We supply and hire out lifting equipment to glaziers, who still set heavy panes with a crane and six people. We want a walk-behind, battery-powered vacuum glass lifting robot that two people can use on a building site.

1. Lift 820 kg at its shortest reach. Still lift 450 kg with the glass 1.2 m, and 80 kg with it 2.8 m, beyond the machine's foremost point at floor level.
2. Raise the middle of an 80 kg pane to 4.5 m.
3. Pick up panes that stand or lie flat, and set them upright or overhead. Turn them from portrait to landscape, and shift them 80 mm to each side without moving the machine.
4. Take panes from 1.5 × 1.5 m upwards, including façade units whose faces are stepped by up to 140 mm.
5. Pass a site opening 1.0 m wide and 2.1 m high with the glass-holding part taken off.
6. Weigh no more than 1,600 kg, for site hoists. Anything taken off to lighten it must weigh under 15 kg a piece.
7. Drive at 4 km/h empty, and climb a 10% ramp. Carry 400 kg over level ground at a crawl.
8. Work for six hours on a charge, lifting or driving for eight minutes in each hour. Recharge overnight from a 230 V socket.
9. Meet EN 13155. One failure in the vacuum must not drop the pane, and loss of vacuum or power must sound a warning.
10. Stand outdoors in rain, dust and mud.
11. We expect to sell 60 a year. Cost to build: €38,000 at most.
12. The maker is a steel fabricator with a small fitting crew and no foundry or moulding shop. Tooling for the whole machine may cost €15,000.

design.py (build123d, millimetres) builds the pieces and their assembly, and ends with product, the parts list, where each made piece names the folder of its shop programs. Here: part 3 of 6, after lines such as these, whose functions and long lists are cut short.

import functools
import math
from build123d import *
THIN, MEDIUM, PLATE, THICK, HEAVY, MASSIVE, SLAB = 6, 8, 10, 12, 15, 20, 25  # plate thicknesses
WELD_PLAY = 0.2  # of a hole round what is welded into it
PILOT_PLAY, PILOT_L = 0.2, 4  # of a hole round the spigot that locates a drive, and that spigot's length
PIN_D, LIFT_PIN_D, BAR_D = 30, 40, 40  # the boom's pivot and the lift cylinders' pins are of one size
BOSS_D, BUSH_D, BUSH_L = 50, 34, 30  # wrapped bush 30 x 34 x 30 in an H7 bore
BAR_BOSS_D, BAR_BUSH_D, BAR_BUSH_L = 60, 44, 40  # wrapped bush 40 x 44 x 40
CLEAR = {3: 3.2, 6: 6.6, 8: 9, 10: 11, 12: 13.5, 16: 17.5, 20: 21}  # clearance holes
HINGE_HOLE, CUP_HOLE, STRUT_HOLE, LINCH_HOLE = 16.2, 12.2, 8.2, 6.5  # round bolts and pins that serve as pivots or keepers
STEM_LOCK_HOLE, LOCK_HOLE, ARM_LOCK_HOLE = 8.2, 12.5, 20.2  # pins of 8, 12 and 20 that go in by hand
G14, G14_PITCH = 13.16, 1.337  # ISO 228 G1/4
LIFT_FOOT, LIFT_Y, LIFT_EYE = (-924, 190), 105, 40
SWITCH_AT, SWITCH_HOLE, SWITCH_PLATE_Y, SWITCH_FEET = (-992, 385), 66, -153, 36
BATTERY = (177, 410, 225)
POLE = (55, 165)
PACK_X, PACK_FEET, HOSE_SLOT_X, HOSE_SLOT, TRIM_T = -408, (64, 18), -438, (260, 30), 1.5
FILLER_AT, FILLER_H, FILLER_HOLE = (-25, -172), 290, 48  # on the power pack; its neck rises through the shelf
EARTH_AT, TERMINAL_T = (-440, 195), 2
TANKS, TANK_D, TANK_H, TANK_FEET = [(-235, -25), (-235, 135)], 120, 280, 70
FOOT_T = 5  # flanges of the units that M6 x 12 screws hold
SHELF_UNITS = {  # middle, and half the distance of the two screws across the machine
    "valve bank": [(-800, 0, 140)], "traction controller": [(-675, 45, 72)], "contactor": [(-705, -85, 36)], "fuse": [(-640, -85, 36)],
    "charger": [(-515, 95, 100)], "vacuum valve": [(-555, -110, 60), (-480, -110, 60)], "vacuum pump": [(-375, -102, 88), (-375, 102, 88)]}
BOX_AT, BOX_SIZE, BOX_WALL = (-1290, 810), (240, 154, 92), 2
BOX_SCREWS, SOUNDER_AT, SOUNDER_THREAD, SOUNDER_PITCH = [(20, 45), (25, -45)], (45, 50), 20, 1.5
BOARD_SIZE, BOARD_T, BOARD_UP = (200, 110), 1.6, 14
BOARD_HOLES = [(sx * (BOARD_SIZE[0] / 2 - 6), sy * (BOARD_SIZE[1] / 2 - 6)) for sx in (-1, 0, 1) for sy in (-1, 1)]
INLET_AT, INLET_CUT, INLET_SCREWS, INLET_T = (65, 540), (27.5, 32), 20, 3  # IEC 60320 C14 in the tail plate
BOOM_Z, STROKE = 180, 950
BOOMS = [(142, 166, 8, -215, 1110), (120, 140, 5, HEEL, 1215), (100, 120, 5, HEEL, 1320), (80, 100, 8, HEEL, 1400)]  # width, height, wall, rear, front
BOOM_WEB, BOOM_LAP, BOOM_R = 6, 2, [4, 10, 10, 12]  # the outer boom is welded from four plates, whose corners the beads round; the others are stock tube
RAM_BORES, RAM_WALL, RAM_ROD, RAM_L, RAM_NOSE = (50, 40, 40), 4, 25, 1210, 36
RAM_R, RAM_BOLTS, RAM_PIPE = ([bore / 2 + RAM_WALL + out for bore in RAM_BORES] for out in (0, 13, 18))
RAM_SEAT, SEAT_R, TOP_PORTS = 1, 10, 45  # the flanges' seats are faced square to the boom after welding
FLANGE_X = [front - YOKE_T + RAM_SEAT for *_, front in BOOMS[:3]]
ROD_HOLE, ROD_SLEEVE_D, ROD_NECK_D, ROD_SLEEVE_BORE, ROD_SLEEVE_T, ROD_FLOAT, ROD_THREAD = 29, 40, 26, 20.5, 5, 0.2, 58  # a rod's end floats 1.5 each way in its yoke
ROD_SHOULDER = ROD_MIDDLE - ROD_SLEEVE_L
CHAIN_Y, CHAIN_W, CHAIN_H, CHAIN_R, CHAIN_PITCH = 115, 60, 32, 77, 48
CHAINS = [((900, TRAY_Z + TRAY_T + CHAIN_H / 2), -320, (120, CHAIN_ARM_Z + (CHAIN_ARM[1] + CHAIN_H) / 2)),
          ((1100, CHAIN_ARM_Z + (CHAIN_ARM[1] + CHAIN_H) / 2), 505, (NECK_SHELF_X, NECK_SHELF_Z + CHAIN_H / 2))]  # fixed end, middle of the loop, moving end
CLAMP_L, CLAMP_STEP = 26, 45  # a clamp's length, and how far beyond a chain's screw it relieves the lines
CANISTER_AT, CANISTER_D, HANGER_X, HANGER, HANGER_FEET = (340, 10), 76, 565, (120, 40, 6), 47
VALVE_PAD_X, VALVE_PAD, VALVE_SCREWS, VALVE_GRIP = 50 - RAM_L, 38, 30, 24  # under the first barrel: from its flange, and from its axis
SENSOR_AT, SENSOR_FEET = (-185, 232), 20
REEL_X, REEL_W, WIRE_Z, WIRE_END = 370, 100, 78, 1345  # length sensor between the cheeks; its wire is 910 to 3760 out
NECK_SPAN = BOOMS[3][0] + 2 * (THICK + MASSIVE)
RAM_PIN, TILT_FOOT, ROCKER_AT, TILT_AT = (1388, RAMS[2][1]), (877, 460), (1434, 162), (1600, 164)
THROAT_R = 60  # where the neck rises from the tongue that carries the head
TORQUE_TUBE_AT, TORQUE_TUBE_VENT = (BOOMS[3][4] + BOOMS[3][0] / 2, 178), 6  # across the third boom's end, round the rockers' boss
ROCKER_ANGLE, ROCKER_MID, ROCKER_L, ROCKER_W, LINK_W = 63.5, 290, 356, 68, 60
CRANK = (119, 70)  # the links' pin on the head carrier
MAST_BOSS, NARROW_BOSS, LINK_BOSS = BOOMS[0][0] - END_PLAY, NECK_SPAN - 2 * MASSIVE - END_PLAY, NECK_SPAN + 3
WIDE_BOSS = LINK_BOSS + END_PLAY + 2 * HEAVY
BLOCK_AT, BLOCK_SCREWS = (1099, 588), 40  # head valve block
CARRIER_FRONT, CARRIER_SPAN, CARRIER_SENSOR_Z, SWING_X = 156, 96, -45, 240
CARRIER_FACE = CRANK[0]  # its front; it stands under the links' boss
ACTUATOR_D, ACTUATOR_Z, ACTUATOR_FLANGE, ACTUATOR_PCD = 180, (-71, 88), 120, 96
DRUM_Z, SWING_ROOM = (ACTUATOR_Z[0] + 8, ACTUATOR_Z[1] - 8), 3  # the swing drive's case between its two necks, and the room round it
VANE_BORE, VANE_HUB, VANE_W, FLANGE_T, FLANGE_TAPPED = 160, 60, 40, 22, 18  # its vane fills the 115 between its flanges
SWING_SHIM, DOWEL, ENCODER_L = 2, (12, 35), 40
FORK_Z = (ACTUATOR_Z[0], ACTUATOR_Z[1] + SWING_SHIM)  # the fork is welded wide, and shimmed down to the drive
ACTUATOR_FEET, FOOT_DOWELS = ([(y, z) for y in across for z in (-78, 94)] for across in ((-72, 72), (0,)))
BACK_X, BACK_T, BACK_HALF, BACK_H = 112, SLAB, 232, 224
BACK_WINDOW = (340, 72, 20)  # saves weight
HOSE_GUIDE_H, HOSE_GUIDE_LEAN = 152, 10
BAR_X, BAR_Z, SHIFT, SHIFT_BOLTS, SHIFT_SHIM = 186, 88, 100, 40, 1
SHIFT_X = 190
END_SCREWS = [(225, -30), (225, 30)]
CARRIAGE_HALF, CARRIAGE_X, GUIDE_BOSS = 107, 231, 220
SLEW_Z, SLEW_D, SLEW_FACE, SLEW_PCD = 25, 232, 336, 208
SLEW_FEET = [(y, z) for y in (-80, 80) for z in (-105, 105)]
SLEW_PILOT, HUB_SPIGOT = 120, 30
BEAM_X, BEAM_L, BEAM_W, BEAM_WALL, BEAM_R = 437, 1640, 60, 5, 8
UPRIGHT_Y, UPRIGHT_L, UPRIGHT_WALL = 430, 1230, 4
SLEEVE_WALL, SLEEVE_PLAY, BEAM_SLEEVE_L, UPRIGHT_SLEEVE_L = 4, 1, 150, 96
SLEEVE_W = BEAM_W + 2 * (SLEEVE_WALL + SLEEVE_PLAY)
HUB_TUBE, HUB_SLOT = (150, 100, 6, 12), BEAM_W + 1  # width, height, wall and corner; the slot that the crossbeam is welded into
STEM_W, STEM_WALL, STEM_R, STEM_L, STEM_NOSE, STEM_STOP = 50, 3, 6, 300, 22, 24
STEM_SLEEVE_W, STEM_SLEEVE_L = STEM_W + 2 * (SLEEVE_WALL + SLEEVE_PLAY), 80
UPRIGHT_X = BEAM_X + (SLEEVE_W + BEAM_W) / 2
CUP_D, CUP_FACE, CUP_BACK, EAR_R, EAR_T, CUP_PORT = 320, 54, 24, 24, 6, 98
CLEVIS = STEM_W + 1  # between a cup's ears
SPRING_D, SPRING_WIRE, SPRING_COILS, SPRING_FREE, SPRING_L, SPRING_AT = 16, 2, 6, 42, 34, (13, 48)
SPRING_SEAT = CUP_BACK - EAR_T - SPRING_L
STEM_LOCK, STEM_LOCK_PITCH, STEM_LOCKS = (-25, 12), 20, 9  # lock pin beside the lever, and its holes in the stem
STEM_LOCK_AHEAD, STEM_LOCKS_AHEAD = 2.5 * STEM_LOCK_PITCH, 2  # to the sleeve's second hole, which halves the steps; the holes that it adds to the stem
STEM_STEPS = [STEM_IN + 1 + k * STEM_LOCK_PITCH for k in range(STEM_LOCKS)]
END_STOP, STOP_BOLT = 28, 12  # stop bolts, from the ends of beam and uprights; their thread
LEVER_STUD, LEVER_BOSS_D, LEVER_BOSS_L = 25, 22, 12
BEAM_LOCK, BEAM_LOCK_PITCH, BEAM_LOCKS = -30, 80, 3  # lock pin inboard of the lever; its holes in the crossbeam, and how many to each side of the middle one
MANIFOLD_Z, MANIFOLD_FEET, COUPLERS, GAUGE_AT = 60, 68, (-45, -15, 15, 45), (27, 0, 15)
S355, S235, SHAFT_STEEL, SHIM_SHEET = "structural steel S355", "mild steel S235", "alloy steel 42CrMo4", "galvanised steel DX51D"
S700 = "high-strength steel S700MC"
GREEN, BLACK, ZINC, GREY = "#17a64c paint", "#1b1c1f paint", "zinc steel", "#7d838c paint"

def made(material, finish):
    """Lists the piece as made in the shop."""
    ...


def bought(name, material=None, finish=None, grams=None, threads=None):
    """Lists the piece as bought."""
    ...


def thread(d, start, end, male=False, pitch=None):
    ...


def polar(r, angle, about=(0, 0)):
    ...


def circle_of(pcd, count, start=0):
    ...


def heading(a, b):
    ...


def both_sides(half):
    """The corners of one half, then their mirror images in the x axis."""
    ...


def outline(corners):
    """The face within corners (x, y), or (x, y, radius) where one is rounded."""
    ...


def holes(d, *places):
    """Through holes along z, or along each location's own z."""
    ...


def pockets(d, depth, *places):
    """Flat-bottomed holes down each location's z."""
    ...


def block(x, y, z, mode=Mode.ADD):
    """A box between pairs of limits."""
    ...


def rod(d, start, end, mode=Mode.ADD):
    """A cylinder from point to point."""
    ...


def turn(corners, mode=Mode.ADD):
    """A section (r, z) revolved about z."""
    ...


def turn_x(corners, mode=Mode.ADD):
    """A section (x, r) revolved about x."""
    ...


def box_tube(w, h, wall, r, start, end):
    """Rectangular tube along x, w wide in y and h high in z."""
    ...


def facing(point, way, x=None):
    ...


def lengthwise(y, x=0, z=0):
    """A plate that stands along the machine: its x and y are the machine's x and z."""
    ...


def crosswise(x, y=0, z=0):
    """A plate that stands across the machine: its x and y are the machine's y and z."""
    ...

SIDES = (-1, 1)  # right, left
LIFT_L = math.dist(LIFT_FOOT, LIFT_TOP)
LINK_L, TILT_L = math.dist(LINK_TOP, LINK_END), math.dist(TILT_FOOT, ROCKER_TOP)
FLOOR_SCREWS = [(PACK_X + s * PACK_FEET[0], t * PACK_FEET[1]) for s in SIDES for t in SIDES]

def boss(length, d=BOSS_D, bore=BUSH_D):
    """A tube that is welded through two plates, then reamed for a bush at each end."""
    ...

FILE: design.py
@made(S355, BLACK)
def make_chain_shelf():
    front = CLAMP_STEP + CLAMP_L / 2
    with BuildPart() as shelf:
        extrude(outline([(0, NECK_SPAN / 2), (front + 30, NECK_SPAN / 2), (front + 4, CHAIN_Y + CHAIN_W / 2, 4), (-22, CHAIN_Y + CHAIN_W / 2, 8), (-22, CHAIN_Y - CHAIN_W / 2, 4)]), THIN / 2, both=True)
        holes(6, (0, CHAIN_Y), (CLAMP_STEP, CHAIN_Y))
    return shelf.part


def chain_run(corners, end):
    """A straight run of an energy chain in x and z: two bands of links, their pins and cross bars, and at the last corner the foot for the screw at end."""
    band, h, (a, b) = 6, CHAIN_H / 2, (Vector(c) for c in corners[:2])
    count = round((b - a).length / CHAIN_PITCH)
    joints = [*[a + (b - a) * n / count for n in range(count + 1)], Vector(corners[2])]
    links = [(Location((p + q) / 2, heading((p.X, p.Y), (q.X, q.Y))), (q - p).length) for p, q in zip(joints, joints[1:])]
    with BuildPart() as chain:
        for place, length in links:
            with BuildSketch(Plane.XY.offset(CHAIN_W / 2 - band)):
                with Locations(place):
                    RectangleRounded(length + 10, CHAIN_H, 9)
        extrude(amount=band - 1)
        with Locations(*[(p.X, p.Y, CHAIN_W / 2 - 1) for p in joints[1:-1]]):
            Cylinder(7, 2)
        mirror(about=Plane.XY)
        with Locations(*[place * Pos(0, s * (h - 1.5)) for place, _ in links[:-1] for s in SIDES]):
            Box(22, 2, CHAIN_W - 2 * band + 2)
        block((end[0] - 14, end[0] + 10), (end[1] - h, end[1] - h + FOOT_T), (band - CHAIN_W / 2 - 1, CHAIN_W / 2 - band + 1))
        pockets(CLEAR[6], FOOT_T, facing((end[0], end[1] - h + FOOT_T, 0), (0, 1, 0)))
    return chain.part


def fixed_run(k):
    """The links of chain k that never leave their tray."""
    (x, z), loop, _ = CHAINS[k]
    return chain_run([(loop + STROKE / (k + 1), z), (x - 40, z), (x + 20, z)], (x, z))


def moving_run(k):
    """The links that travel with its moving end. Those between the two runs roll, and are drawn with the cables."""
    (_, low), loop, (x, z) = CHAINS[k]
    return chain_run([(loop, low + 2 * CHAIN_R), (x - 40, z), (x + 20, z)], (x, z))


LONG_CHAIN, SHORT_CHAIN = (f"energy chain 48 x 28, bend radius 77, {length} m, with end brackets" for length in (1.95, 1.25))


@bought(LONG_CHAIN, "PA6-GF30", "black plastic", 420)
def make_long_chain_foot():
    return fixed_run(0)


@bought(LONG_CHAIN, "PA6-GF30", "black plastic", 480)
def make_long_chain_head():
    return moving_run(0)


@bought(SHORT_CHAIN, "PA6-GF30", "black plastic", 180)
def make_short_chain_foot():
    return fixed_run(1)


@bought(SHORT_CHAIN, "PA6-GF30", "black plastic", 400)
def make_short_chain_head():
    return moving_run(1)


@made(S235, GREEN)
def make_hanger():
    with BuildPart() as hanger:
        box_tube(*HANGER, 9, -30, 30)
        pockets(6, HANGER[2] + 1, *[facing((0, s * HANGER_FEET, -HANGER[1] / 2), (0, 0, -1)) for s in SIDES])
    return hanger.part


@bought("document canister 76 x 320 with screw cap", "HDPE", "black plastic", 380)
def make_canister():
    r, x = CANISTER_D / 2, HANGER_X - CANISTER_AT[0]
    top = BOOM_Z - BOOMS[0][1] / 2 - HANGER[1] - CANISTER_AT[1]
    with BuildPart() as can:
        turn_x([(0, 0), (0, r - 3, 8), (175, r - 3), (178, r), (262, r), (262, r + 2), (322, r, 8), (322, 0)])
        block((x - 25, x + 25), (-15, 15), (0, top))
        block((x - 25, x + 25), (-HANGER_FEET - 10, HANGER_FEET + 10), (top - FOOT_T, top))
        pockets(CLEAR[6], FOOT_T, *[(x, s * HANGER_FEET, top) for s in SIDES])
    return can.part


# ================================================================ cylinders
def eye(x, d, bore, width):
    """A cross tube at x for a pin."""
    rod(d, (x, -width / 2, 0), (x, width / 2, 0))
    holes(bore, lengthwise(0, x))


def barrel(d, bore, rod_d, rear, room, front):
    """A barrel along x; room: from the base to the gland."""
    turn_x([(rear, 0), (rear, d / 2 - 2), (rear + 2, d / 2), (front - 2, d / 2), (front, d / 2 - 2), (front, rod_d / 2 + 0.05), (room[1], rod_d / 2 + 0.05), (room[1], bore / 2), (room[0], bore / 2), (room[0], 0)])


def piston_rod(bore, rod_d, tail, end):
    turn_x([(tail, 0), (tail, bore / 2 - 0.05), (tail + PISTON, bore / 2 - 0.05), (tail + PISTON, rod_d / 2), (end, rod_d / 2), (end, 0)])


PISTON = 35
LIFT_RAM = "hydraulic cylinder 70/40 x 380, bushed eyes for 40 mm pins, counterbalance valve piped to both ends, 250 bar"
LIFT_D, LIFT_BORE, LIFT_ROD, LIFT_EYE_D = 80, 70, 40, 64
LIFT_ROOM, LIFT_IN, LIFT_CHROME = (67, 482), 176, 770  # the piston's room; stroke left to the base; end of the bright rod
LIFT_PORT = (110, -54)  # gauge port on the load's side of the counterbalance valve
LIFT_VALVE_TOP, LIFT_VALVE_HALF, LIFT_VALVE_OUT = 170, 28, -67
LIFT_HOSES, LIFT_PIPE = (17, -57), (470, -47)  # hose ports on the valve's top, across and out; the rod side's port, and the steel pipe to it


@bought(LIFT_RAM, "steel", BLACK, 8400, [thread(G14, (LIFT_PORT[0], 0, LIFT_PORT[1]), (LIFT_PORT[0] + 14, 0, LIFT_PORT[1]))])
def make_lift_barrel():
    port, out = LIFT_PIPE
    with BuildPart() as part:
        block((0, 54), (-LIFT_EYE / 2, LIFT_EYE / 2), (-22, 22))
        barrel(LIFT_D, LIFT_BORE, LIFT_ROD, 52, LIFT_ROOM, 552)
        eye(0, LIFT_EYE_D, LIFT_PIN_D, LIFT_EYE)
        block((LIFT_PORT[0], LIFT_VALVE_TOP), (-LIFT_VALVE_HALF, LIFT_VALVE_HALF), (LIFT_VALVE_OUT, -LIFT_BORE / 2 - 1))  # counterbalance valve
        pockets(G14, 14, facing((LIFT_PORT[0], 0, LIFT_PORT[1]), (-1, 0, 0)))
        rod(18, (port, 0, -LIFT_BORE / 2 - 1), (port, 0, out - 8))
        rod(10, (LIFT_VALVE_TOP, 0, out), (port, 0, out))
    return part.part


@bought(LIFT_RAM, "steel, hard chromed", "chrome", 5900)
def make_lift_rod():
    with BuildPart() as part:
        piston_rod(LIFT_BORE, LIFT_ROD, LIFT_ROOM[0] + LIFT_IN, LIFT_CHROME)
    return part.part


@bought(LIFT_RAM, "steel", BLACK, 3000)
def make_lift_rod_end():
    with BuildPart() as part:
        rod(LIFT_ROD - 1, (LIFT_CHROME - LIFT_L, 0, 0), (0, 0, 0))
        eye(0, LIFT_EYE_D, LIFT_PIN_D, LIFT_EYE)
    return part.part


@bought("pressure transducer 0 to 400 bar, G1/4, 24 V, CAN", "stainless steel 304", "stainless steel", 90, [thread(G14, (0, 0, 0), (0, 0, -12), True)])
def make_pressure_sensor():
    with BuildPart() as sensor:
        turn([*shank(G14, 12), (G14 / 2, 0), (10, 0), (10, 36), (6, 36), (6, 46), (0, 46)])
        hexagon(22, 0, 9)
    return sensor.part


RAM = "hydraulic cylinder 50/25 x 950, front flange, valve pad, oil through the rod with sequence valve, M20 rod end, 250 bar"
MIDDLE_RAM = "hydraulic cylinder 40/25 x 950, front flange, oil through the rod with sequence valve, M20 rod end, 250 bar"
TOP_RAM = "hydraulic cylinder 40/25 x 950, front flange, rod eye for a 30 mm pin, 250 bar"
RAM_ROOM, RAM_PORTS = (-60 - STROKE - PISTON, -60), (30 - RAM_L, -75)  # from the flange's face


def ram_barrel(k, roll=0):
    """The barrel of telescope cylinder k; its ports lie at roll from the top, and its flange along y."""
    bolts, pipe = RAM_BOLTS[k], RAM_PIPE[k]
    with BuildPart() as part:
        extrude(Plane.YZ * outline(both_sides([(bolts + 14, 12, 10), (0, RAM_R[k] + 4, 24), (-bolts - 14, 12, 10)])), -HEAVY)
        rod(RAM_NOSE, (0, 0, 0), (HEAVY, 0, 0))
        rod(RAM_ROD + 0.1, (-HEAVY, 0, 0), (HEAVY, 0, 0), Mode.SUBTRACT)
        barrel(2 * RAM_R[k], RAM_BORES[k], RAM_ROD, -RAM_L, RAM_ROOM, 2 - HEAVY)
        pockets(CLEAR[12], HEAVY, *[crosswise(0, s * bolts) for s in SIDES])
        for x, length in ((RAM_PORTS[0], 22), (RAM_PORTS[1], 22), (-RAM_L / 2, 16)):  # ports, and the pipe's clip
            with Locations(Rot(roll, 0, 0) * Pos(x, 0, pipe - 6)):
                Box(length, 18, 28)
        with Locations(Rot(roll, 0, 0) * crosswise(sum(RAM_PORTS) / 2, 0, pipe)):
            Cylinder(5, RAM_PORTS[1] - RAM_PORTS[0], mode=Mode.SUBTRACT)
    return part.part


def ram_rod(k):
    with BuildPart() as part:
        piston_rod(RAM_BORES[k], RAM_ROD, RAM_ROOM[0], ROD_SHOULDER)
        rod(20, (ROD_SHOULDER, 0, 0), (ROD_SHOULDER + ROD_THREAD, 0, 0))
    return part.part

def ram_pipe():
    with BuildPart() as pipe:
        turn_x([(RAM_PORTS[0], 3.5), (RAM_PORTS[0], 5), (RAM_PORTS[1], 5), (RAM_PORTS[1], 3.5)])
    return pipe.part


ROD_END = [thread(20, (ROD_SHOULDER, 0, 0), (ROD_SHOULDER + ROD_THREAD, 0, 0), True)]


@bought(RAM, "steel", BLACK, 9300, [thread(8, (VALVE_PAD_X + s * VALVE_SCREWS, -VALVE_PAD, 0), (VALVE_PAD_X + s * VALVE_SCREWS, 15 - VALVE_PAD, 0)) for s in SIDES])
def make_telescope_barrel():
    with BuildPart() as part:
        add(ram_barrel(0))
        turn_x([(-62, RAM_R[0] - 1), (-62, RAM_R[0] + 3.5), (-HEAVY, RAM_R[0] + 3.5), (-HEAVY, RAM_R[0] - 1)])  # head
        block((VALVE_PAD_X - 44, VALVE_PAD_X + 44), (-VALVE_PAD, -12), (-22, 22))
        pockets(8, 15, *[lengthwise(-VALVE_PAD, VALVE_PAD_X + s * VALVE_SCREWS) for s in SIDES])
    return part.part


@bought(RAM, "steel, hard chromed", "chrome", 4900, ROD_END)
def make_telescope_rod():
    return ram_rod(0)


@bought(RAM, "steel", ZINC, 350)
def make_telescope_pipe():
    return ram_pipe()


@bought(MIDDLE_RAM, "steel", BLACK, 7200)
def make_middle_barrel():
    return ram_barrel(1)


@bought(MIDDLE_RAM, "steel, hard chromed", "chrome", 4700, ROD_END)
def make_middle_rod():
    return ram_rod(1)


@bought(MIDDLE_RAM, "steel", ZINC, 350)
def make_middle_pipe():
    return ram_pipe()


@bought(TOP_RAM, "steel", BLACK, 7200)
def make_top_barrel():
    return ram_barrel(2, TOP_PORTS)


@bought(TOP_RAM, "steel, hard chromed", "chrome", 5100)
def make_top_rod():
    reach = RAM_PIN[0] - FLANGE_X[2]
    with BuildPart() as part:
        piston_rod(RAM_BORES[2], RAM_ROD, RAM_ROOM[0], reach)
        eye(reach, 46, PIN_D, NARROW_BOSS)
    return part.part


@bought(TOP_RAM, "steel", ZINC, 350)
def make_top_pipe():
    return ram_pipe()


TILT_RAM = "hydraulic cylinder 90/30 x 360, bushed cross tubes for 30 mm pins, double counterbalance valve, 250 bar"
TILT_ROOM, TILT_IN, TILT_D, TILT_BORE = (47, 442), 200, 102, 90
TILT_VALVE_Z = TILT_D / 2 + 2


@bought(TILT_RAM, "steel", BLACK, 10200)
def make_tilt_barrel():
    with BuildPart() as part:
        block((0, 34), (-34, 34), (-18, 18))
        barrel(TILT_D, TILT_BORE, PIN_D, 32, TILT_ROOM, 476)
        eye(0, 50, PIN_D, NARROW_BOSS)
        for x in (48, 425):
            block((x - 11, x + 11), (-11, 11), (TILT_VALVE_Z - 5, TILT_VALVE_Z + 17))
        block((185, 255), (-18, 18), (TILT_VALVE_Z - 6, TILT_VALVE_Z))
    return part.part


@bought(TILT_RAM, "steel", ZINC, 900)
def make_tilt_valve():
    with BuildPart() as valve:
        block((185, 255), (-22, 22), (TILT_VALVE_Z, TILT_VALVE_Z + 22))
        rod(10, (59, 0, TILT_VALVE_Z + 9), (414, 0, TILT_VALVE_Z + 9))
        for x in (202, 238):
            rod(20, (x, -34, TILT_VALVE_Z + 11), (x, 34, TILT_VALVE_Z + 11))
    return valve.part


@bought(TILT_RAM, "steel, hard chromed", "chrome", 6700)
def make_tilt_rod():
    with BuildPart() as part:
        piston_rod(TILT_BORE, PIN_D, TILT_ROOM[0] + TILT_IN, TILT_L)
        eye(TILT_L, 56, PIN_D, WIDE_BOSS)
    return part.part


# ================================================================ gooseneck, linkage and head
@made(S355, BLACK)
def make_gooseneck():
    root = BOOMS[2][4] + 8
    with BuildPart() as plate:
        extrude(outline([(root, 126), (ROCKER_AT[0], 120, 200), polar(40, -90, TILT_AT), polar(40, 72, TILT_AT), (1505, 233, 100), (1422, 249, THROAT_R), (1426, 356, 60), (1365, 455, 70), (1245, 490, 150),
                         polar(40, 90, TILT_FOOT), polar(40, -90, TILT_FOOT), (1300, 414, 90), (root, 340, 60)]), MASSIVE / 2, both=True)
        with Locations(TILT_AT, TILT_FOOT):
            Cylinder(40, MASSIVE)
        holes(PIN_D, TILT_AT, TILT_FOOT, RAM_PIN)
        holes(BOSS_D + WELD_PLAY, ROCKER_AT)
    return plate.part


@made(S355, BLACK)
def make_neck_doubler():  # stiffens the neck, and spreads its plates for the tilt cylinder
    rear, front = BOOMS[2][4] + 12, BOOMS[3][4]
    with BuildPart() as plate:
        extrude(outline([(rear, 134, 6), (front - 2, 134, 6), (front - 2, 230, 10), (front + 18, 245, 10), (front + 18, 294, 6), (rear, 294, 6)]), THICK / 2, both=True)
    return plate.part


@made(S355, BLACK)
def make_torque_tube():  # of the third boom's section; it closes that boom's end and ties the gooseneck's plates against the twist of a swung load
    w, h, wall, *_ = BOOMS[3]
    with BuildPart() as tube:
        box_tube(w, h, wall, BOOM_R[3], MASSIVE - NECK_SPAN / 2, NECK_SPAN / 2 - MASSIVE)
        pockets(TORQUE_TUBE_VENT, wall + 1, facing((0, w / 4, -h / 2), (0, 0, -1)))  # vents and drains it
    return tube.part


@made(S355, BLACK)
def make_wire_lug():  # takes the length sensor's wire
    under = BOOM_Z - BOOMS[3][1] / 2
    with BuildPart() as lug:
        extrude(outline([(WIRE_END - 9, under), (WIRE_END - 9, WIRE_Z - 9, 6), (WIRE_END + 9, WIRE_Z - 9, 6), (WIRE_END + 26, under)]), THIN / 2, both=True)
        holes(THIN, (WIRE_END, WIRE_Z))
    return lug.part


@made(S355, BLACK)
def make_wide_boss():
    return boss(WIDE_BOSS)


@made(S355, BLACK)
def make_link_boss():
    return boss(LINK_BOSS)


@made(S355, BLACK)
def make_narrow_boss():
    return boss(NARROW_BOSS)


@made(S355, BLACK)
def make_guide_boss():
    return boss(GUIDE_BOSS, BAR_BOSS_D, BAR_BUSH_D)


@made(S355, BLACK)
def make_valve_bracket():
    x, z = BLOCK_AT
    with BuildPart() as plate:
        extrude(outline([(x - 45, 440), (x + 45, 440), (x + 58, z + 18, 8), (x - 58, z + 18, 8)]), THIN / 2, both=True)
        holes(CLEAR[8], *[(x + s * BLOCK_SCREWS, z) for s in SIDES])
    return plate.part


@made(S355, BLACK)
def make_rocker():
    with BuildPart() as rocker:
        with BuildSketch():
            SlotCenterPoint((ROCKER_L / 2, 0), (ROCKER_L, 0), ROCKER_W)
        extrude(amount=MASSIVE / 2, both=True)
        holes(PIN_D, (0, 0), (ROCKER_MID, 0), (ROCKER_L, 0))
    return rocker.part


@made(S355, BLACK)
def make_link():
    with BuildPart() as link:
        with BuildSketch():
            SlotCenterPoint((LINK_L / 2, 0), (LINK_L, 0), LINK_W)
            Circle(BOSS_D / 2 + 11)
        extrude(amount=HEAVY / 2, both=True)
        holes(BOSS_D + WELD_PLAY, (0, 0))
        holes(PIN_D, (LINK_L, 0))
    return link.part


@made(S355, BLACK)
def make_carrier_plate():
    notch = SWING_X - math.sqrt((ACTUATOR_D / 2 + SWING_ROOM) ** 2 - (CARRIER_SPAN / 2 - HEAVY) ** 2)  # room for the swing drive's case
    low, high = DRUM_Z[0] - SWING_ROOM, DRUM_Z[1] + SWING_ROOM
    with BuildPart() as plate:
        extrude(outline([polar(40, 130), polar(40, 205), (30, -92, 50), (CARRIER_FRONT, -94, 3), (CARRIER_FRONT, low), (notch, low, 3), (notch, high, 3),
                         (CARRIER_FRONT, high), (CARRIER_FRONT, FORK_Z[1] + MASSIVE + 3, 3), (100, 110, 40)]), HEAVY / 2, both=True)
        Cylinder(40, HEAVY)
        holes(BOSS_D + WELD_PLAY, (0, 0), CRANK)
    return plate.part


@made(S355, BLACK)
def make_carrier_face():
    with BuildPart() as plate:
        block((HEAVY - CARRIER_SPAN / 2, CARRIER_SPAN / 2 - HEAVY), (FORK_Z[0] - MASSIVE, CRANK[1] - BOSS_D / 2), (-PLATE / 2, PLATE / 2))
        holes(6, *[(s * SENSOR_FEET, CARRIER_SENSOR_Z) for s in SIDES])
    return plate.part


ACTUATOR = ("hydraulic vane rotary actuator on a foot, with a flange on each side, 180 degrees, 316 cm3 a radian, 6100 N m at 230 bar, 250 bar at most, 10 kN m tilting moment, "
            "with double counterbalance valve and absolute CAN ring encoder 24 V")  # its covers, bearings and seals are drawn as one with case and shaft
ACTUATOR_DOWELS = circle_of(ACTUATOR_PCD, 2, 90)
ACTUATOR_SCREWS = [polar(ACTUATOR_PCD / 2, 45 * k) for k in range(8) if k % 4 != 2]
VANE_Z = (ACTUATOR_Z[0] + FLANGE_T, ACTUATOR_Z[1] - FLANGE_T)
SWING_PORTS, SWING_VALVE = [(x, -84, 28) for x in (72, 86)], ((64, BACK_X - HEAVY), (-104, -55), (-28, 28))  # on top of its valve; that valve's block
READ_HEAD = ((67, 93), (-14, 14), (DRUM_Z[1] - 4, DRUM_Z[1] + 9))  # of its encoder, let into the case


@bought(ACTUATOR, "cast steel", BLACK, 16400)
def make_swing_housing():
    (low, high), foot, r, play = ACTUATOR_Z, BACK_X - HEAVY, ACTUATOR_D / 2, 0.05
    flange, hub, room = ACTUATOR_FLANGE / 2 + play, VANE_HUB / 2 + play, (VANE_Z[0] - play, VANE_Z[1] + play)
    chamber = Circle(VANE_BORE / 2 + play) & Pos(VANE_W / 2 + 2 - r, 0) * Rectangle(2 * r, 2 * r)  # it ends 2 beyond the vane at each end of the swing
    with BuildPart() as housing:
        turn([(0, DRUM_Z[0]), (r, DRUM_Z[0], 5), (r, DRUM_Z[1], 5), (0, DRUM_Z[1])])
        rod(ACTUATOR_FLANGE + 12, (0, 0, low + 2), (0, 0, high - 2))  # the necks of its two bearings
        block((60, BACK_X), (-55, 55), DRUM_Z)
        with BuildSketch(crosswise(foot, 0, sum(up for _, up in ACTUATOR_FEET) / len(ACTUATOR_FEET))):
            RectangleRounded(172, 200, 14)
        extrude(amount=HEAVY)
        block(*SWING_VALVE)  # double counterbalance valve
        for y in (-70, -92):
            rod(19, (80, y, 0), (80, y, -46))  # its cartridges
        block((-16, 16), (-r - 0.5, 6 - r), (30, 58))  # rating plate
        turn([(0, low), (flange, low), (flange, VANE_Z[0] + play), (hub, VANE_Z[0] + play), (hub, VANE_Z[1] - play), (flange, VANE_Z[1] - play), (flange, high), (0, high)], Mode.SUBTRACT)
        extrude(Pos(0, 0, room[0]) * chamber, room[1] - room[0], mode=Mode.SUBTRACT)
        block((hub + 12, BACK_X), (-38, 38), (VANE_Z[0] + 12, VANE_Z[1] - 12), Mode.SUBTRACT)  # the wall between the two oil rooms is cored out from the foot
        block(*READ_HEAD, Mode.SUBTRACT)
        pockets(CLEAR[12], HEAVY, *[crosswise(BACK_X, *place) for place in ACTUATOR_FEET])
        pockets(DOWEL[0], HEAVY, *[crosswise(BACK_X, *place) for place in FOOT_DOWELS])
    return housing.part


@bought(ACTUATOR, "steel", "blackened steel", 8100, [thread(12, (x, y, z), (x, y, z - s * FLANGE_TAPPED)) for x, y in ACTUATOR_SCREWS for s, z in zip(SIDES, ACTUATOR_Z)])
def make_swing_shaft():
    (low, high), r, hub = ACTUATOR_Z, ACTUATOR_FLANGE / 2, VANE_HUB / 2
    vane = Circle(VANE_BORE / 2) & Pos(-VANE_BORE / 2, 0) * Rectangle(VANE_BORE, VANE_W)
    with BuildPart() as shaft:
        turn([(0, low), (r - 1, low), (r, low + 1), (r, VANE_Z[0]), (hub, VANE_Z[0]), (hub, VANE_Z[1]), (r, VANE_Z[1]), (r, high - 1), (r - 1, high), (0, high)])
        extrude(Pos(0, 0, VANE_Z[0]) * vane, VANE_Z[1] - VANE_Z[0])
        pockets(12, FLANGE_TAPPED, *[facing((x, y, z), (0, 0, s)) for x, y in ACTUATOR_SCREWS + ACTUATOR_DOWELS for s, z in zip(SIDES, ACTUATOR_Z)])
    return shaft.part


@bought(ACTUATOR, "aluminium", "aluminium", 30)
def make_swing_encoder():  # it reads a magnet ring in the rim of the upper flange
    with BuildPart() as head:
        block(*READ_HEAD)
        chamfer(head.edges().group_by(Axis.Z)[-1], 1)
    return head.part


def fork_arm(root):
    """An arm of the carrier's fork; its tongue runs back to root between the carrier's plates."""
    r, shoulder, tongue = ACTUATOR_FLANGE / 2 + 5, CARRIER_FRONT - SWING_X, CARRIER_SPAN / 2 - HEAVY
    with BuildPart() as arm:
        extrude(outline(both_sides([(root - SWING_X, tongue), (shoulder, tongue), (shoulder, CARRIER_SPAN / 2), polar(r, 101)])), MASSIVE / 2, both=True)
        Cylinder(r, MASSIVE)
        holes(CLEAR[12], *ACTUATOR_SCREWS)
        holes(DOWEL[0], *ACTUATOR_DOWELS)
    return arm.part


@made(S355, BLACK)
def make_yoke_arm():  # the upper one, which ends on the links' boss
    return fork_arm(CRANK[0] + math.sqrt((BOSS_D / 2) ** 2 - (FORK_Z[1] - CRANK[1]) ** 2))


@made(S355, BLACK)
def make_lower_yoke_arm():
    return fork_arm(CARRIER_FACE)


@made(SHIM_SHEET, ZINC)
def make_swing_shim():  # its thickness is chosen to suit the fork as welded
    with BuildPart() as shim:
        Cylinder(ACTUATOR_FLANGE / 2, SWING_SHIM)
        holes(CLEAR[12], *ACTUATOR_SCREWS, *ACTUATOR_DOWELS)
    return shim.part


@bought("heavy spring dowel pin ISO 8752 12 x 35, 52 kN in single shear", "spring steel", "blackened steel", 22)
def make_swing_dowel():  # drawn as driven in, without its slit
    with BuildPart() as dowel:
        turn([*shank(DOWEL[0] + 0.08, DOWEL[1]), (DOWEL[0] / 2 + 0.04, 0), (0, 0)])
        pockets(7, DOWEL[1], (0, 0, 0))
    return dowel.part


@made(S355, BLACK)
def make_back_plate():
    with BuildPart() as plate:
        Box(2 * BACK_HALF, BACK_H, BACK_T)
        with BuildSketch():
            RectangleRounded(*BACK_WINDOW)
        extrude(amount=BACK_T, both=True, mode=Mode.SUBTRACT)
        holes(12, *ACTUATOR_FEET)
        holes(DOWEL[0], *FOOT_DOWELS)
    return plate.part


@made(S355, BLACK)
def make_hose_guide():
    with BuildPart() as guide:
        extrude(outline(both_sides([(0, 150), (HOSE_GUIDE_H * 0.7, 125, 60), (HOSE_GUIDE_H, 62, 30)])), THIN / 2, both=True)
        with BuildSketch():
            with Locations((88, 0)):
                SlotOverall(150, 76, rotation=90)
        extrude(amount=THIN, both=True, mode=Mode.SUBTRACT)
    return guide.part


@made(S355, BLACK)
def make_end_plate():
    with BuildPart() as plate:
        extrude(outline(both_sides([(BACK_X - 3, BACK_H / 2 + 4, 6), (BAR_X, 122, 60), (242, 122, 18)])), HEAVY / 2, both=True)
        holes(BAR_D, (BAR_X, -BAR_Z), (BAR_X, BAR_Z))
        holes(CLEAR[10], (SHIFT_X, 0))
        holes(8, *END_SCREWS)
    return plate.part


@made(S355, BLACK)
def make_carriage_cheek():
    rear, top = BACK_X + BACK_T + 3, BAR_Z + BAR_BOSS_D / 2 + 13
    with BuildPart() as cheek:
        extrude(outline(both_sides([(SHIFT_X + 25.5, 25.5, 25), (rear, 25.5, 3), (rear, top, 35), (CARRIAGE_X, top, 10)])), HEAVY / 2, both=True)
        holes(BAR_BOSS_D + WELD_PLAY, (BAR_X, -BAR_Z), (BAR_X, BAR_Z))
        holes(10, (SHIFT_X, -SHIFT_BOLTS), (SHIFT_X, SHIFT_BOLTS))
    return cheek.part


@made(S355, BLACK)
def make_carriage_plate():
    with BuildPart() as plate:
        with BuildSketch():
            RectangleRounded(2 * CARRIAGE_HALF + 20, 256, 10)
        extrude(amount=HEAVY / 2, both=True)
        holes(SLEW_PILOT + PILOT_PLAY, (0, 0))
        holes(12, *SLEW_FEET)
    return plate.part


SHIFT_RAM = "hydraulic cylinder 40/20 x 200, through rod, flange, double counterbalance valve on its barrel, 250 bar"
SHIFT_PAD, SHIFT_VALVE_TOP, SHIFT_PORTS = 27, 53, (33, 25)
SHIFT_END = BACK_HALF - SHIFT_SHIM  # the rod goes in short, and is shimmed to the end plates


@bought(SHIFT_RAM, "steel", BLACK, 3200)
def make_shift_barrel():  # its valve holds the carriage on a slope, also if a hose bursts
    room, end, middle = SHIFT + 15, SHIFT_END - SHIFT - 1, (SHIFT_PAD + SHIFT_VALVE_TOP) / 2
    with BuildPart() as part:
        with BuildSketch(Plane.XY.offset(CARRIAGE_HALF)):
            SlotOverall(2 * SHIFT_BOLTS + 26, 50, rotation=90)
        extrude(amount=PLATE)
        rod(50, (0, 0, -end), (0, 0, end))
        block((-14, 14), (0, SHIFT_PAD), (-88, 88))  # valve pad, drilled through to both ends
        block((-20, SHIFT_PORTS[0] + 6), (SHIFT_PAD, SHIFT_VALVE_TOP), (-45, 45))  # double counterbalance valve
        rod(20, (0, middle, -68), (0, middle, 68))  # its cartridges
        turn(both_sides([(0, end), (10.05, end), (10.05, room), (20, room)]), Mode.SUBTRACT)
        holes(CLEAR[10], (0, -SHIFT_BOLTS), (0, SHIFT_BOLTS))
    return part.part


@bought(SHIFT_RAM, "steel, hard chromed", "chrome", 1350, [thread(10, (0, 0, s * SHIFT_END), (0, 0, s * (SHIFT_END - 24))) for s in SIDES])
def make_shift_rod():
    with BuildPart() as part:
        turn(both_sides([(0, SHIFT_END), (9.5, SHIFT_END), (10, SHIFT_END - 0.5), (10, 15), (19.95, 15)]))
        pockets(10, 24, *[facing((0, 0, s * SHIFT_END), (0, 0, s)) for s in SIDES])
    return part.part


SLEW = "worm slewing drive 7 inch, 62:1, self-locking, 1500 N m, 13 kN m tilting moment, with orbital hydraulic motor 50 cm3 and multi-turn CAN encoder 24 V"
SLEW_BASE, SLEW_SCREWS = CARRIAGE_X + HEAVY, circle_of(SLEW_PCD, 8, 22.5)
WORM_X, WORM_Y, WORM_LOW, MOTOR_TOP, RELIEF_T = SLEW_BASE + 52, -158, -104, 122, 24
RELIEF_SCREWS = [(WORM_X + s * 14, WORM_Y + t * 15) for s in SIDES for t in SIDES]


@bought(SLEW, "ductile iron", BLACK, 14000, [thread(8, (x, y, MOTOR_TOP), (x, y, MOTOR_TOP - 14)) for x, y in RELIEF_SCREWS])
def make_slew_housing():
    top = SLEW_FACE - 26
    with BuildPart() as housing:
        with BuildSketch(Plane.YZ.offset(SLEW_BASE)):
            RectangleRounded(2 * CARRIAGE_HALF + 16, 250, 20)
        extrude(amount=HEAVY)
        turn_x([(SLEW_BASE, 0), (SLEW_BASE, SLEW_D / 2 - 2), (top, SLEW_D / 2 - 2), (top, 70.05), (top - 16.05, 70.05), (top - 16.05, 85.05), (top - 36.05, 85.05), (top - 36.05, 0)])
        rod(SLEW_PILOT, (SLEW_BASE - PILOT_L, 0, 0), (SLEW_BASE, 0, 0))
        block((SLEW_BASE + 18, top), (WORM_Y + 34, -95), (-60, 50))  # neck of the worm case
        pockets(CLEAR[12], HEAVY, *[crosswise(SLEW_BASE + HEAVY, y, z) for y, z in SLEW_FEET])
        rod(68, (WORM_X, WORM_Y, 50), (WORM_X, WORM_Y, MOTOR_TOP))  # orbital motor
        pockets(8, 14, *[(x, y, MOTOR_TOP) for x, y in RELIEF_SCREWS])
        block((WORM_X - 20, WORM_X + 10), (WORM_Y, -95), (50, 60))
    return housing.part


@bought(SLEW, "aluminium", GREY, 5500)
def make_worm_case():
    with BuildPart() as case:
        with BuildSketch(Plane.XY.offset(WORM_LOW)):
            with Locations((WORM_X + 8, WORM_Y - 4)):
                RectangleRounded(84, 76, 12)
        extrude(amount=50 - WORM_LOW)
    return case.part


@bought(SLEW, "aluminium", "black plastic", 200)
def make_slew_encoder():  # it sits on the free end of the worm, and counts its turns
    with BuildPart() as encoder:
        turn([(0, 0), (16, 0), (16, ENCODER_L - 8, 3), (6, ENCODER_L - 8), (6, ENCODER_L), (0, ENCODER_L)])
    return encoder.part


@bought("cross relief valve block for an orbital motor, set to 120 bar, G3/8, with O-rings", "steel", ZINC, 700)
def make_slew_valve():
    top = MOTOR_TOP + RELIEF_T
    with BuildPart() as valve:
        block((WORM_X - 26, WORM_X + 40), (WORM_Y - 22, WORM_Y + 22), (MOTOR_TOP, top))
        for x in (WORM_X + 2, WORM_X + 26):
            rod(19, (x, WORM_Y, top), (x, WORM_Y, top + 14))
        pockets(CLEAR[8], RELIEF_T, *[(x, y, top) for x, y in RELIEF_SCREWS])
    return valve.part


@bought(SLEW, "steel", "blackened steel", 8000, [thread(12, (SLEW_FACE, y, z), (SLEW_FACE - 22, y, z)) for y, z in SLEW_SCREWS])
def make_slew_ring():
    top = SLEW_FACE - 26
    with BuildPart() as ring:
        turn_x([(top - 36, 40), (top - 36, 85), (top - 16.1, 85), (top - 16.1, 70), (top + 1, 70), (top + 1, SLEW_D / 2), (SLEW_FACE, SLEW_D / 2), (SLEW_FACE, HUB_SPIGOT / 2),
                (SLEW_FACE + PILOT_L, HUB_SPIGOT / 2), (SLEW_FACE + PILOT_L, 10), (top + 10, 10), (top + 10, 40)])
        pockets(12, 22, *[crosswise(SLEW_FACE, y, z) for y, z in SLEW_SCREWS])
    return ring.part


# ================================================================ cup frame
@made(S355, BLACK)
def make_hub_plate():
    with BuildPart() as plate:
        Cylinder(SLEW_D / 2 + 6, HEAVY)
        holes(CLEAR[12], *SLEW_SCREWS)
        holes(HUB_SPIGOT + PILOT_PLAY, (0, 0))  # locates it, and vents the hub
    return plate.part


@made(S355, BLACK)
def make_hub_tube():  # its slotted sides hold the crossbeam's section square, and the manifold plate closes them
    rear, front, half = BEAM_X - BEAM_W / 2, BEAM_X + BEAM_W / 2, HUB_SLOT / 2
    with BuildPart() as tube:
        box_tube(*HUB_TUBE, SLEW_FACE + HEAVY, front)
        extrude(Plane.XZ * outline([(front, half), (rear, half, BEAM_R), (rear, -half, BEAM_R), (front, -half)]), HUB_TUBE[0], both=True, mode=Mode.SUBTRACT)
    return tube.part


def on_top(x, w):
    return facing((x, 0, w / 2), (0, 0, 1))


def frame_tube(length, wall):
    with BuildPart() as tube:
        box_tube(BEAM_W, BEAM_W, wall, BEAM_R, -length / 2, length / 2)
        holes(CLEAR[STOP_BOLT], *[(s * (length / 2 - END_STOP), 0) for s in SIDES])
    return tube.part


@made(S700, BLACK)
def make_crossbeam():
    with BuildPart() as tube:
        add(frame_tube(BEAM_L, BEAM_WALL))
        holes(LOCK_HOLE, *[(s * (UPRIGHT_Y + BEAM_LOCK + k * BEAM_LOCK_PITCH), 0) for s in SIDES for k in range(-BEAM_LOCKS, BEAM_LOCKS + 1)])
    return tube.part


@made(S355, BLACK)
def make_upright():
    return frame_tube(UPRIGHT_L, UPRIGHT_WALL)


def sleeve(w, length):
    """A short tube that slides on another, with a hole for the stud of its clamping lever."""
    with BuildPart() as tube:
        box_tube(w, w, SLEEVE_WALL, 8, -length / 2, length / 2)
        pockets(CLEAR[10], SLEEVE_WALL + 1, on_top(0, w))
    return tube.part


@made(S355, BLACK)
def make_beam_sleeve():
    with BuildPart() as tube:
        add(sleeve(SLEEVE_W, BEAM_SLEEVE_L))
        holes(LOCK_HOLE, (BEAM_LOCK, 0))
    return tube.part


@made(S235, BLACK)
def make_lever_boss():
    with BuildPart() as nut:
        rod(LEVER_BOSS_D, (0, 0, 0), (0, 0, LEVER_BOSS_L))
        holes(10, (0, 0))
    return nut.part


@made(S355, BLACK)
def make_upright_sleeve():
    return sleeve(SLEEVE_W, UPRIGHT_SLEEVE_L)


@made(S355, BLACK)
def make_stem_sleeve():
    with BuildPart() as tube:
        add(sleeve(STEM_SLEEVE_W, STEM_SLEEVE_L))
        holes(STEM_LOCK_HOLE, *[(STEM_LOCK[0] + ahead, -STEM_LOCK[1]) for ahead in (0, STEM_LOCK_AHEAD)])
    return tube.part


@made(S355, BLACK)
def make_stem():
    with BuildPart() as tube:
        box_tube(STEM_W, STEM_W, STEM_WALL, STEM_R, -STEM_L, STEM_NOSE)
        holes(CUP_HOLE, lengthwise(0))
        holes(CLEAR[STOP_BOLT], (STEM_STOP - STEM_L, 0))
        holes(STEM_LOCK_HOLE, *[(UPRIGHT_X + STEM_LOCK[0] - STEM_STEPS[0] - k * STEM_LOCK_PITCH, STEM_LOCK[1]) for k in range(-STEM_LOCKS_AHEAD, STEM_LOCKS)])
    return tube.part


@bought("detent pin 8 x 60 with ring, stainless, 30 kN double shear", "stainless steel 304", "stainless steel", 32)
def make_stem_pin():  # its ball is drawn pressed in
    with BuildPart() as pin:
        turn([(0, -68.5), (2.8, -68.5), (4, -67.3), (4, 0), (6, 0), (6, 2.5), (4, 2.5), (4, 11.5, 1), (0, 11.5)])
        with Locations(Location((0, 0, 20), (90, 0, 0))):
            Torus(11.6, 0.9)
    return pin.part


@made(S355, BLACK)
def make_spring_seat():
    root, half, top = STEM_W / 2 - STEM_R, SPRING_AT[0] + SPRING_D / 2 + 2, SPRING_AT[1] + SPRING_D / 2 + 3
    with BuildPart() as seat:
        extrude(outline([(root, STEM_W / 2), (half, top - 20, 5), (half, top, 6), (-half, top, 6), (-half, top - 20, 5), (-root, STEM_W / 2)]), THIN / 2, both=True)
    return seat.part


@made("spring steel", ZINC)
def make_cup_spring():  # four of them, each 8 shorter than free, keep a cup square until it meets the pane
    with BuildPart() as spring:
        turn([(SPRING_D / 2 - SPRING_WIRE, 0), (SPRING_D / 2, 0), (SPRING_D / 2, SPRING_L), (SPRING_D / 2 - SPRING_WIRE, SPRING_L)])
    return spring.part


@made(S355, BLACK)
def make_manifold_plate():
    with BuildPart() as plate:
        with BuildSketch():
            RectangleRounded(2 * MANIFOLD_FEET + 24, 2 * MANIFOLD_Z + 36, 10)
        extrude(amount=THIN / 2, both=True)
        holes(6, *[(s * MANIFOLD_FEET, t * MANIFOLD_Z) for s in SIDES for t in SIDES])
    return plate.part


def tube_plug(w, wall, r):
    """A ribbed plug for a square tube with outside corners r. Its ribs are drawn pressed in."""
    ribs = w - 2 * wall + 0.08
    with BuildPart() as plug:
        with BuildSketch():
            RectangleRounded(w, w, r)
        extrude(amount=4)
        chamfer(plug.edges().group_by(Axis.Z)[-1], 1.5)
        with BuildSketch():
            RectangleRounded(ribs, ribs, r - wall + 0.1)
            Rectangle(ribs - 5, ribs - 5, mode=Mode.SUBTRACT)
        extrude(amount=-14)
    return plug.part


@bought("tube end plug for tube 60 x 60 x 5", "LDPE", "black plastic", 20)
def make_beam_plug():
    return tube_plug(BEAM_W, BEAM_WALL, BEAM_R)


@bought("tube end plug for tube 60 x 60 x 4", "LDPE", "black plastic", 20)
def make_upright_plug():
    return tube_plug(BEAM_W, UPRIGHT_WALL, BEAM_R)


@bought("tube end plug for tube 50 x 50 x 3", "LDPE", "black plastic", 14)
def make_stem_plug():
    return tube_plug(STEM_W, STEM_WALL, STEM_R)


@bought("adjustable clamping lever M10 x 25, lever 78 mm, zinc", "zinc die casting", "black powder coat", 135, [thread(10, (0, 0, 0), (0, 0, -LEVER_STUD), True)])
def make_clamping_lever():  # lever and insert as one
    with BuildPart() as lever:
        for x, z, w, h in ((0, 22, 6.5, 5.5), (24, 27, 5.8, 4.5), (52, 37, 6.8, 4.7), (78, 42, 7.2, 4.2)):
            with BuildSketch(Plane((x, 0, z), x_dir=(0, 1, 0), z_dir=(1, 0, 0))):
                Ellipse(w, h)
        loft()
        turn([(0, -LEVER_STUD), (4, -LEVER_STUD), (5, 1 - LEVER_STUD), (5, 0), (8, 0), (8, 8), (11, 8), (9.5, 31, 2), (5, 31), (5, 33), (0, 33)])
    return lever.part


CUP = "vacuum suction cup 320 mm, aluminium plate, nitrile seal, clevis with four spring studs, G1/4 port, 2250 N at -0.6 bar and safety factor 2"


@bought(CUP, "aluminium", "#2b2d31 paint", 1900, [thread(G14, (CUP_BACK + 4, 0, -CUP_PORT), (CUP_BACK + 16, 0, -CUP_PORT))])
def make_suction_cup_plate():
    ear = (CLEVIS + EAR_T) / 2
    with BuildPart() as plate:
        turn_x([(CUP_BACK, 0), (CUP_BACK, 70), (CUP_BACK + 4, 78), (CUP_BACK + 4, 110), (CUP_BACK + 1, 112), (CUP_BACK + 1, 118, 3), (CUP_BACK + 10, 128), (CUP_BACK + 18, 128), (CUP_BACK + 18, 0)])
        for s in SIDES:
            extrude(lengthwise(s * ear) * outline(both_sides([(CUP_BACK, 36), polar(EAR_R, 110)])), EAR_T / 2, both=True)
            rod(2 * EAR_R, (0, s * CLEVIS / 2, 0), (0, s * (CLEVIS / 2 + EAR_T), 0))
            block((CUP_BACK - EAR_T, CUP_BACK), (-ear, ear), (s * 30, s * 62))
            for t in SIDES:  # studs that guide the springs
                rod(SPRING_D - 2 * SPRING_WIRE - 2, (SPRING_SEAT + 10, t * SPRING_AT[0], s * SPRING_AT[1]), (CUP_BACK - EAR_T, t * SPRING_AT[0], s * SPRING_AT[1]))
        holes(CUP_HOLE, lengthwise(0))
        pockets(G14, 12, facing((CUP_BACK + 4, 0, -CUP_PORT), (-1, 0, 0)))
        holes(6, crosswise(0, 0, -CUP_PORT))
    return plate.part


@bought(CUP, "rubber NBR", "black rubber", 700)
def make_suction_cup_seal():
    r = CUP_D / 2
    with BuildPart() as seal:
        turn_x([(CUP_BACK + 10, 128), (CUP_BACK + 6, 132, 3), (CUP_BACK + 10, 143, 8), (CUP_FACE - 3, r), (CUP_FACE, r), (CUP_FACE, r - 5), (CUP_BACK + 23, 138), (CUP_BACK + 23, 118), (CUP_BACK + 18, 118), (CUP_BACK + 18, 128)])
    return seal.part


@bought("mini ball valve G1/4 with elbow for 8 mm tube, 15 bar", "brass", "nickel", 60, [thread(G14, (0, 0, 0), (0, 0, -9), True)])
def make_cup_valve():
    with BuildPart() as valve:
        turn([(3, -9), (G14 / 2, -9), (G14 / 2, 0), (10, 0), (10, 26), (7, 28), (7, 40), (4, 40), (4, 26), (3, 26)])
        block((-4, 4), (9, 16), (4, 26))  # handle
    return valve.part


@bought("vacuum manifold with inlet and four quick couplings for 8 mm tube, G1/4 gauge port", "aluminium", "aluminium", 520, [thread(G14, GAUGE_AT, (*GAUGE_AT[:2], 1))])
def make_manifold():
    with BuildPart() as manifold:
        block((0, FOOT_T), (-MANIFOLD_FEET - 9, MANIFOLD_FEET + 9), (-15, 15))
        block((0, 38), (-58, 58), (-15, 15))
        for y in COUPLERS:
            rod(20, (38, y, 0), (62, y, 0))
        holes(CLEAR[6], *[crosswise(0, s * MANIFOLD_FEET) for s in SIDES])
        pockets(G14, 14, GAUGE_AT)
    return manifold.part


@bought("pressure gauge 50, vacuum -1 to 0 bar, G1/4 below", "brass", "chrome", 95, [thread(G14, (0, 0, 0), (0, 0, -11), True)])
def make_vacuum_gauge():
    with BuildPart() as gauge:
        rod(G14, (0, 0, -11), (0, 0, 0))
        block((-7, 7), (-7, 7), (0, 10))
        rod(49, (0, 10, 32), (0, -17.5, 32))
        pockets(44, 3, lengthwise(-17.5, 0, 32))
    return gauge.part


# ================================================================ power, valves and controls
def shelf_foot(unit, length):
    """The flange of a unit on the shelf, with its two holes."""
    feet = SHELF_UNITS[unit][0][2]
    block((-length / 2, length / 2), (-feet - 8, feet + 8), (0, FOOT_T))
    holes(CLEAR[6], (0, -feet), (0, feet))
    return feet - 9


@bought("lithium iron phosphate battery 12.8 V 120 Ah, case 410 x 177 x 225, 120 A steady, 200 A for a minute, for two in series, with built-in protection also against charging in frost, M8 poles with covers", "ABS", "dark grey plastic", 15000)
def make_battery():
    with BuildPart() as battery:
        with BuildSketch():
            RectangleRounded(*BATTERY[:2], 6)
        extrude(amount=BATTERY[2])
        for s in SIDES:
            rod(18, (POLE[0], s * POLE[1], BATTERY[2]), (POLE[0], s * POLE[1], BATTERY[2] + 14))
    return battery.part


@bought("hydraulic power pack: motor 24 V 2000 W with start relay, gear pump 2.1 cm3, relief valve 250 bar, filter, and filled tank with a long filler neck", "steel", "grey paint", 21000)
def make_power_pack():
    with BuildPart() as pack:
        block((-PACK_FEET[0] - 12, PACK_FEET[0] + 12), (-30, 30), (0, FOOT_T))
        block((-52, 52), (-30, 30), (0, 150))  # valve plate
        rod(128, (0, 30, 85), (0, 200, 85))  # motor
        rod(45, (0, 70, 172), (0, 140, 172))  # start relay
        block((-12, 12), (80, 130), (140, 160))
        with BuildSketch(Plane.XZ.offset(30)):
            with Locations((0, 100)):
                RectangleRounded(150, 180, 25)  # tank
        extrude(amount=170)
        rod(34, (*FILLER_AT, 180), (*FILLER_AT, FILLER_H))  # filler neck
        rod(40, (*FILLER_AT, FILLER_H - 22), (*FILLER_AT, FILLER_H))  # cap with dipstick
        pockets(CLEAR[6], FOOT_T, *[(x - PACK_X, y, FOOT_T) for x, y in FLOOR_SCREWS])
    return pack.part

@bought("vacuum tank 3 l with check valve", "steel", "blue paint", 2400)
def make_vacuum_tank():
    with BuildPart() as tank:
        block((-20, 20), (-TANK_FEET - 9, TANK_FEET + 9), (0, FOOT_T))
        turn([(0, 2), (TANK_D / 2, 2, 20), (TANK_D / 2, TANK_H, 30), (9, TANK_H), (9, TANK_H + 14), (0, TANK_H + 14)])
        holes(CLEAR[6], (0, -TANK_FEET), (0, TANK_FEET))
    return tank.part


@bought("proportional valve bank, inlet and 3 sections, 24 V, CAN drivers, port relief of 160 bar on the telescope's way out", "steel", ZINC, 12500)
def make_valve_bank():
    with BuildPart() as bank:
        half = shelf_foot("valve bank", 70)
        block((-32, 32), (-half, half), (0, 80))
        for y in (-75, -25, 25, 75):
            rod(36, (-52, y, 42), (52, y, 42))  # coils
            for x in (-16, 16):
                rod(18, (x, y, 80), (x, y, 96))  # ports
    return bank.part


@bought("traction controller 24 V, 200 A for a minute, 80 A steady, CAN, with brake output", "aluminium", "black plastic", 1200)
def make_traction_controller():
    with BuildPart() as unit:
        half = shelf_foot("traction controller", 110)
        block((-52, 52), (-half, half), (0, 45))
        for y in (-42, -14, 14, 42):
            rod(12, (30, y, 45), (30, y, 55))
    return unit.part


@bought("main contactor 24 V 200 A", "steel", "black plastic", 650)
def make_contactor():
    with BuildPart() as unit:
        half = shelf_foot("contactor", 50)
        block((-25, 25), (-half, half), (0, 85))
        for s in SIDES:
            rod(10, (0, s * 15, 85), (0, s * 15, 100))
    return unit.part


@bought("fuse holder with 200 A strip fuse, and blade fuses of 20 A, 10 A and three of 5 A", "PA6-GF30", "black plastic", 160)
def make_fuse():
    with BuildPart() as unit:
        half = shelf_foot("fuse", 36)
        block((-18, 18), (-half, half), (0, 30))
        for s in SIDES:
            rod(10, (0, s * 17, 30), (0, s * 17, 42))
    return unit.part


@bought("IEC appliance inlet C14, 10 A, with fuse, screwed, 6.3 mm tabs", "PA6", "black plastic", 18)
def make_mains_inlet():
    poles = [(-7, 3), (7, 3), (0, 7)]
    with BuildPart() as inlet:
        extrude(outline(both_sides([(-25, 4, 4), (-15.5, 18, 2), (15.5, 18, 2), (25, 4, 4)])), INLET_T)
        with BuildSketch():
            RectangleRounded(INLET_CUT[0] - 0.4, INLET_CUT[1] - 0.4, 2.3)
        extrude(amount=-24)
        extrude(Pos(0, 5, INLET_T) * outline([(-12.3, -8.3), (12.3, -8.3), (12.3, 3.3), (7.3, 8.3), (-7.3, 8.3), (-12.3, 3.3)]), -16.5, mode=Mode.SUBTRACT)
        for x, y in poles:
            block((x - 1, x + 1), (y - 2, y + 2), (-14, 1.5))
            block((x - 0.4, x + 0.4), (y - 3.15, y + 3.15), (-32, -24))
        block((-12, 12), (-14.2, -6.2), (INLET_T - 0.5, INLET_T), Mode.SUBTRACT)  # fuse drawer
        with Locations(*[(s * INLET_SCREWS, 0, INLET_T) for s in SIDES]):
            CounterSinkHole(1.7, 3.36, counter_sink_angle=90)
    return inlet.part


@bought("ring terminal 2.5 mm2, M6, on a toothed washer", "copper", "tin", 3)
def make_earth_terminal():  # terminal and washer as one
    with BuildPart() as terminal:
        rod(12, (0, 0, 0), (0, 0, TERMINAL_T))
        block((-2.5, 2.5), (-10, 0), (0, TERMINAL_T))
        rod(5, (0, -9, 2.5), (0, -20, 2.5))
        holes(6.4, (0, 0))
    return terminal.part


@bought("battery charger 230 V to 29.2 V 15 A for lithium iron phosphate, sealed, with earth terminal and overheat cut-out", "aluminium", "aluminium", 2600)
def make_charger():
    with BuildPart() as unit:
        half = shelf_foot("charger", 100)
        block((-50, 50), (-half, half), (0, 55))
        for x in range(-44, 45, 11):
            block((x - 1.5, x + 1.5), (-half, half), (55, 68))  # fins
    return unit.part


@bought("vacuum valve block: filter, vacuum switch with a 5 A pump contact and an alarm contact, and release valve 24 V 8 W", "aluminium", "aluminium", 650)
def make_vacuum_valve():
    with BuildPart() as unit:
        half = shelf_foot("vacuum valve", 40)
        block((-20, 20), (-half, half), (0, 36))
        for y, d, top in ((-32, 34, 85), (2, 22, 70), (33, 30, 78)):
            rod(d, (0, y, 36), (0, y, top))
    return unit.part


@bought("diaphragm vacuum pump 24 V 30 W, 1.8 m3/h, with intake filter and water trap", "aluminium", "grey paint", 1500)
def make_vacuum_pump():
    with BuildPart() as unit:
        half = shelf_foot("vacuum pump", 60)
        rod(60, (0, -half, 34), (0, 15, 34))
        block((-35, 35), (15, half), (0, 85))
    return unit.part


@bought("battery isolator switch 24 V 250 A with auxiliary contact", "PA6-GF30", "black plastic", 190)
def make_main_switch():
    with BuildPart() as switch:
        block((-20, 20), (-46, 46), (0, FOOT_T))
        rod(44, (0, 0, 0), (0, 0, 22))
        block((-5, 5), (-20, 20), (22, 38))
        holes(CLEAR[6], (0, -SWITCH_FEET), (0, SWITCH_FEET))
    return switch.part


BOX = "steel enclosure 240 x 154 x 92, IP65, with cable gland, an M20 entry and board studs"
LID_SCREW_Z = BOX_SIZE[2] - 12


@bought(BOX, "steel", GREY, 1500, [*[thread(3, (x, y, BOARD_UP), (x, y, BOARD_UP - 8)) for x, y in BOARD_HOLES],
                                   *[thread(6, (s * BOX_SIZE[0] / 2, 0, LID_SCREW_Z), (s * (BOX_SIZE[0] / 2 - 13), 0, LID_SCREW_Z)) for s in SIDES],
                                   thread(SOUNDER_THREAD, *[(SOUNDER_AT[0], y - BOX_SIZE[1] / 2, SOUNDER_AT[1]) for y in (0, MEDIUM)], pitch=SOUNDER_PITCH)])
def make_control_box():
    w, h, deep = BOX_SIZE
    with BuildPart() as box:
        block((-w / 2, w / 2), (-h / 2, h / 2), (0, deep))
        block((BOX_WALL - w / 2, w / 2 - BOX_WALL), (BOX_WALL - h / 2, h / 2 - BOX_WALL), (BOX_WALL, deep), Mode.SUBTRACT)
        for x, y in BOARD_HOLES:
            rod(7, (x, y, 0), (x, y, BOARD_UP))
        for x, y in BOX_SCREWS:
            rod(16, (x, y, 0), (x, y, FOOT_T))
        for s in SIDES:
            rod(14, (s * w / 2, 0, LID_SCREW_Z), (s * (w / 2 - 15), 0, LID_SCREW_Z))
        rod(46, (-55, -h / 2, 45), (-55, -h / 2 - 14, 45))  # gland
        rod(36, (-55, -h / 2 + BOX_WALL, 45), (-55, -h / 2 - 14, 45), Mode.SUBTRACT)
        rod(28, *[(SOUNDER_AT[0], y - h / 2, SOUNDER_AT[1]) for y in (0, MEDIUM)])
        pockets(SOUNDER_THREAD, MEDIUM, lengthwise(-h / 2, *SOUNDER_AT))
        pockets(3, 8, *[(x, y, BOARD_UP) for x, y in BOARD_HOLES])
        pockets(6, 13, *[facing((s * w / 2, 0, LID_SCREW_Z), (s, 0, 0)) for s in SIDES])
        holes(CLEAR[6], *BOX_SCREWS)
    return box.part


@bought("lid of the steel enclosure 240 x 154, with gasket", "steel", GREY, 800)
def make_control_box_lid():
    w, h, deep = BOX_SIZE
    with BuildPart() as lid:
        block((-w / 2 - BOX_WALL, w / 2 + BOX_WALL), (-h / 2 - BOX_WALL, h / 2 + BOX_WALL), (deep - 22, deep + BOX_WALL))
        fillet(lid.edges().group_by(Axis.Z)[-1], BOX_WALL)
        block((-w / 2, w / 2), (-h / 2, h / 2), (0, deep), Mode.SUBTRACT)
        holes(CLEAR[6], crosswise(0, 0, LID_SCREW_Z))
    return lid.part


@bought("panel sounder 6 to 28 V, 20 mA, 95 dB, IP65, M20 x 1.5", "PA6", "black plastic", 25, [thread(SOUNDER_THREAD, (0, 0, 0), (0, 0, -12), True, SOUNDER_PITCH)])
def make_sounder():  # warns of lost vacuum, power or control, from the board's own cell
    with BuildPart() as sounder:
        turn([*shank(SOUNDER_THREAD, 12), (SOUNDER_THREAD / 2, 0), (18, 0), (18, 18, 3), (4, 18), (4, 14), (0, 14)])
    return sounder.part


@made("FR4", "green")
def make_control_board():
    with BuildPart() as board:
        with BuildSketch():
            Rectangle(*BOARD_SIZE)
        extrude(amount=BOARD_T)
        holes(CLEAR[3], *BOARD_HOLES)
    return board.part
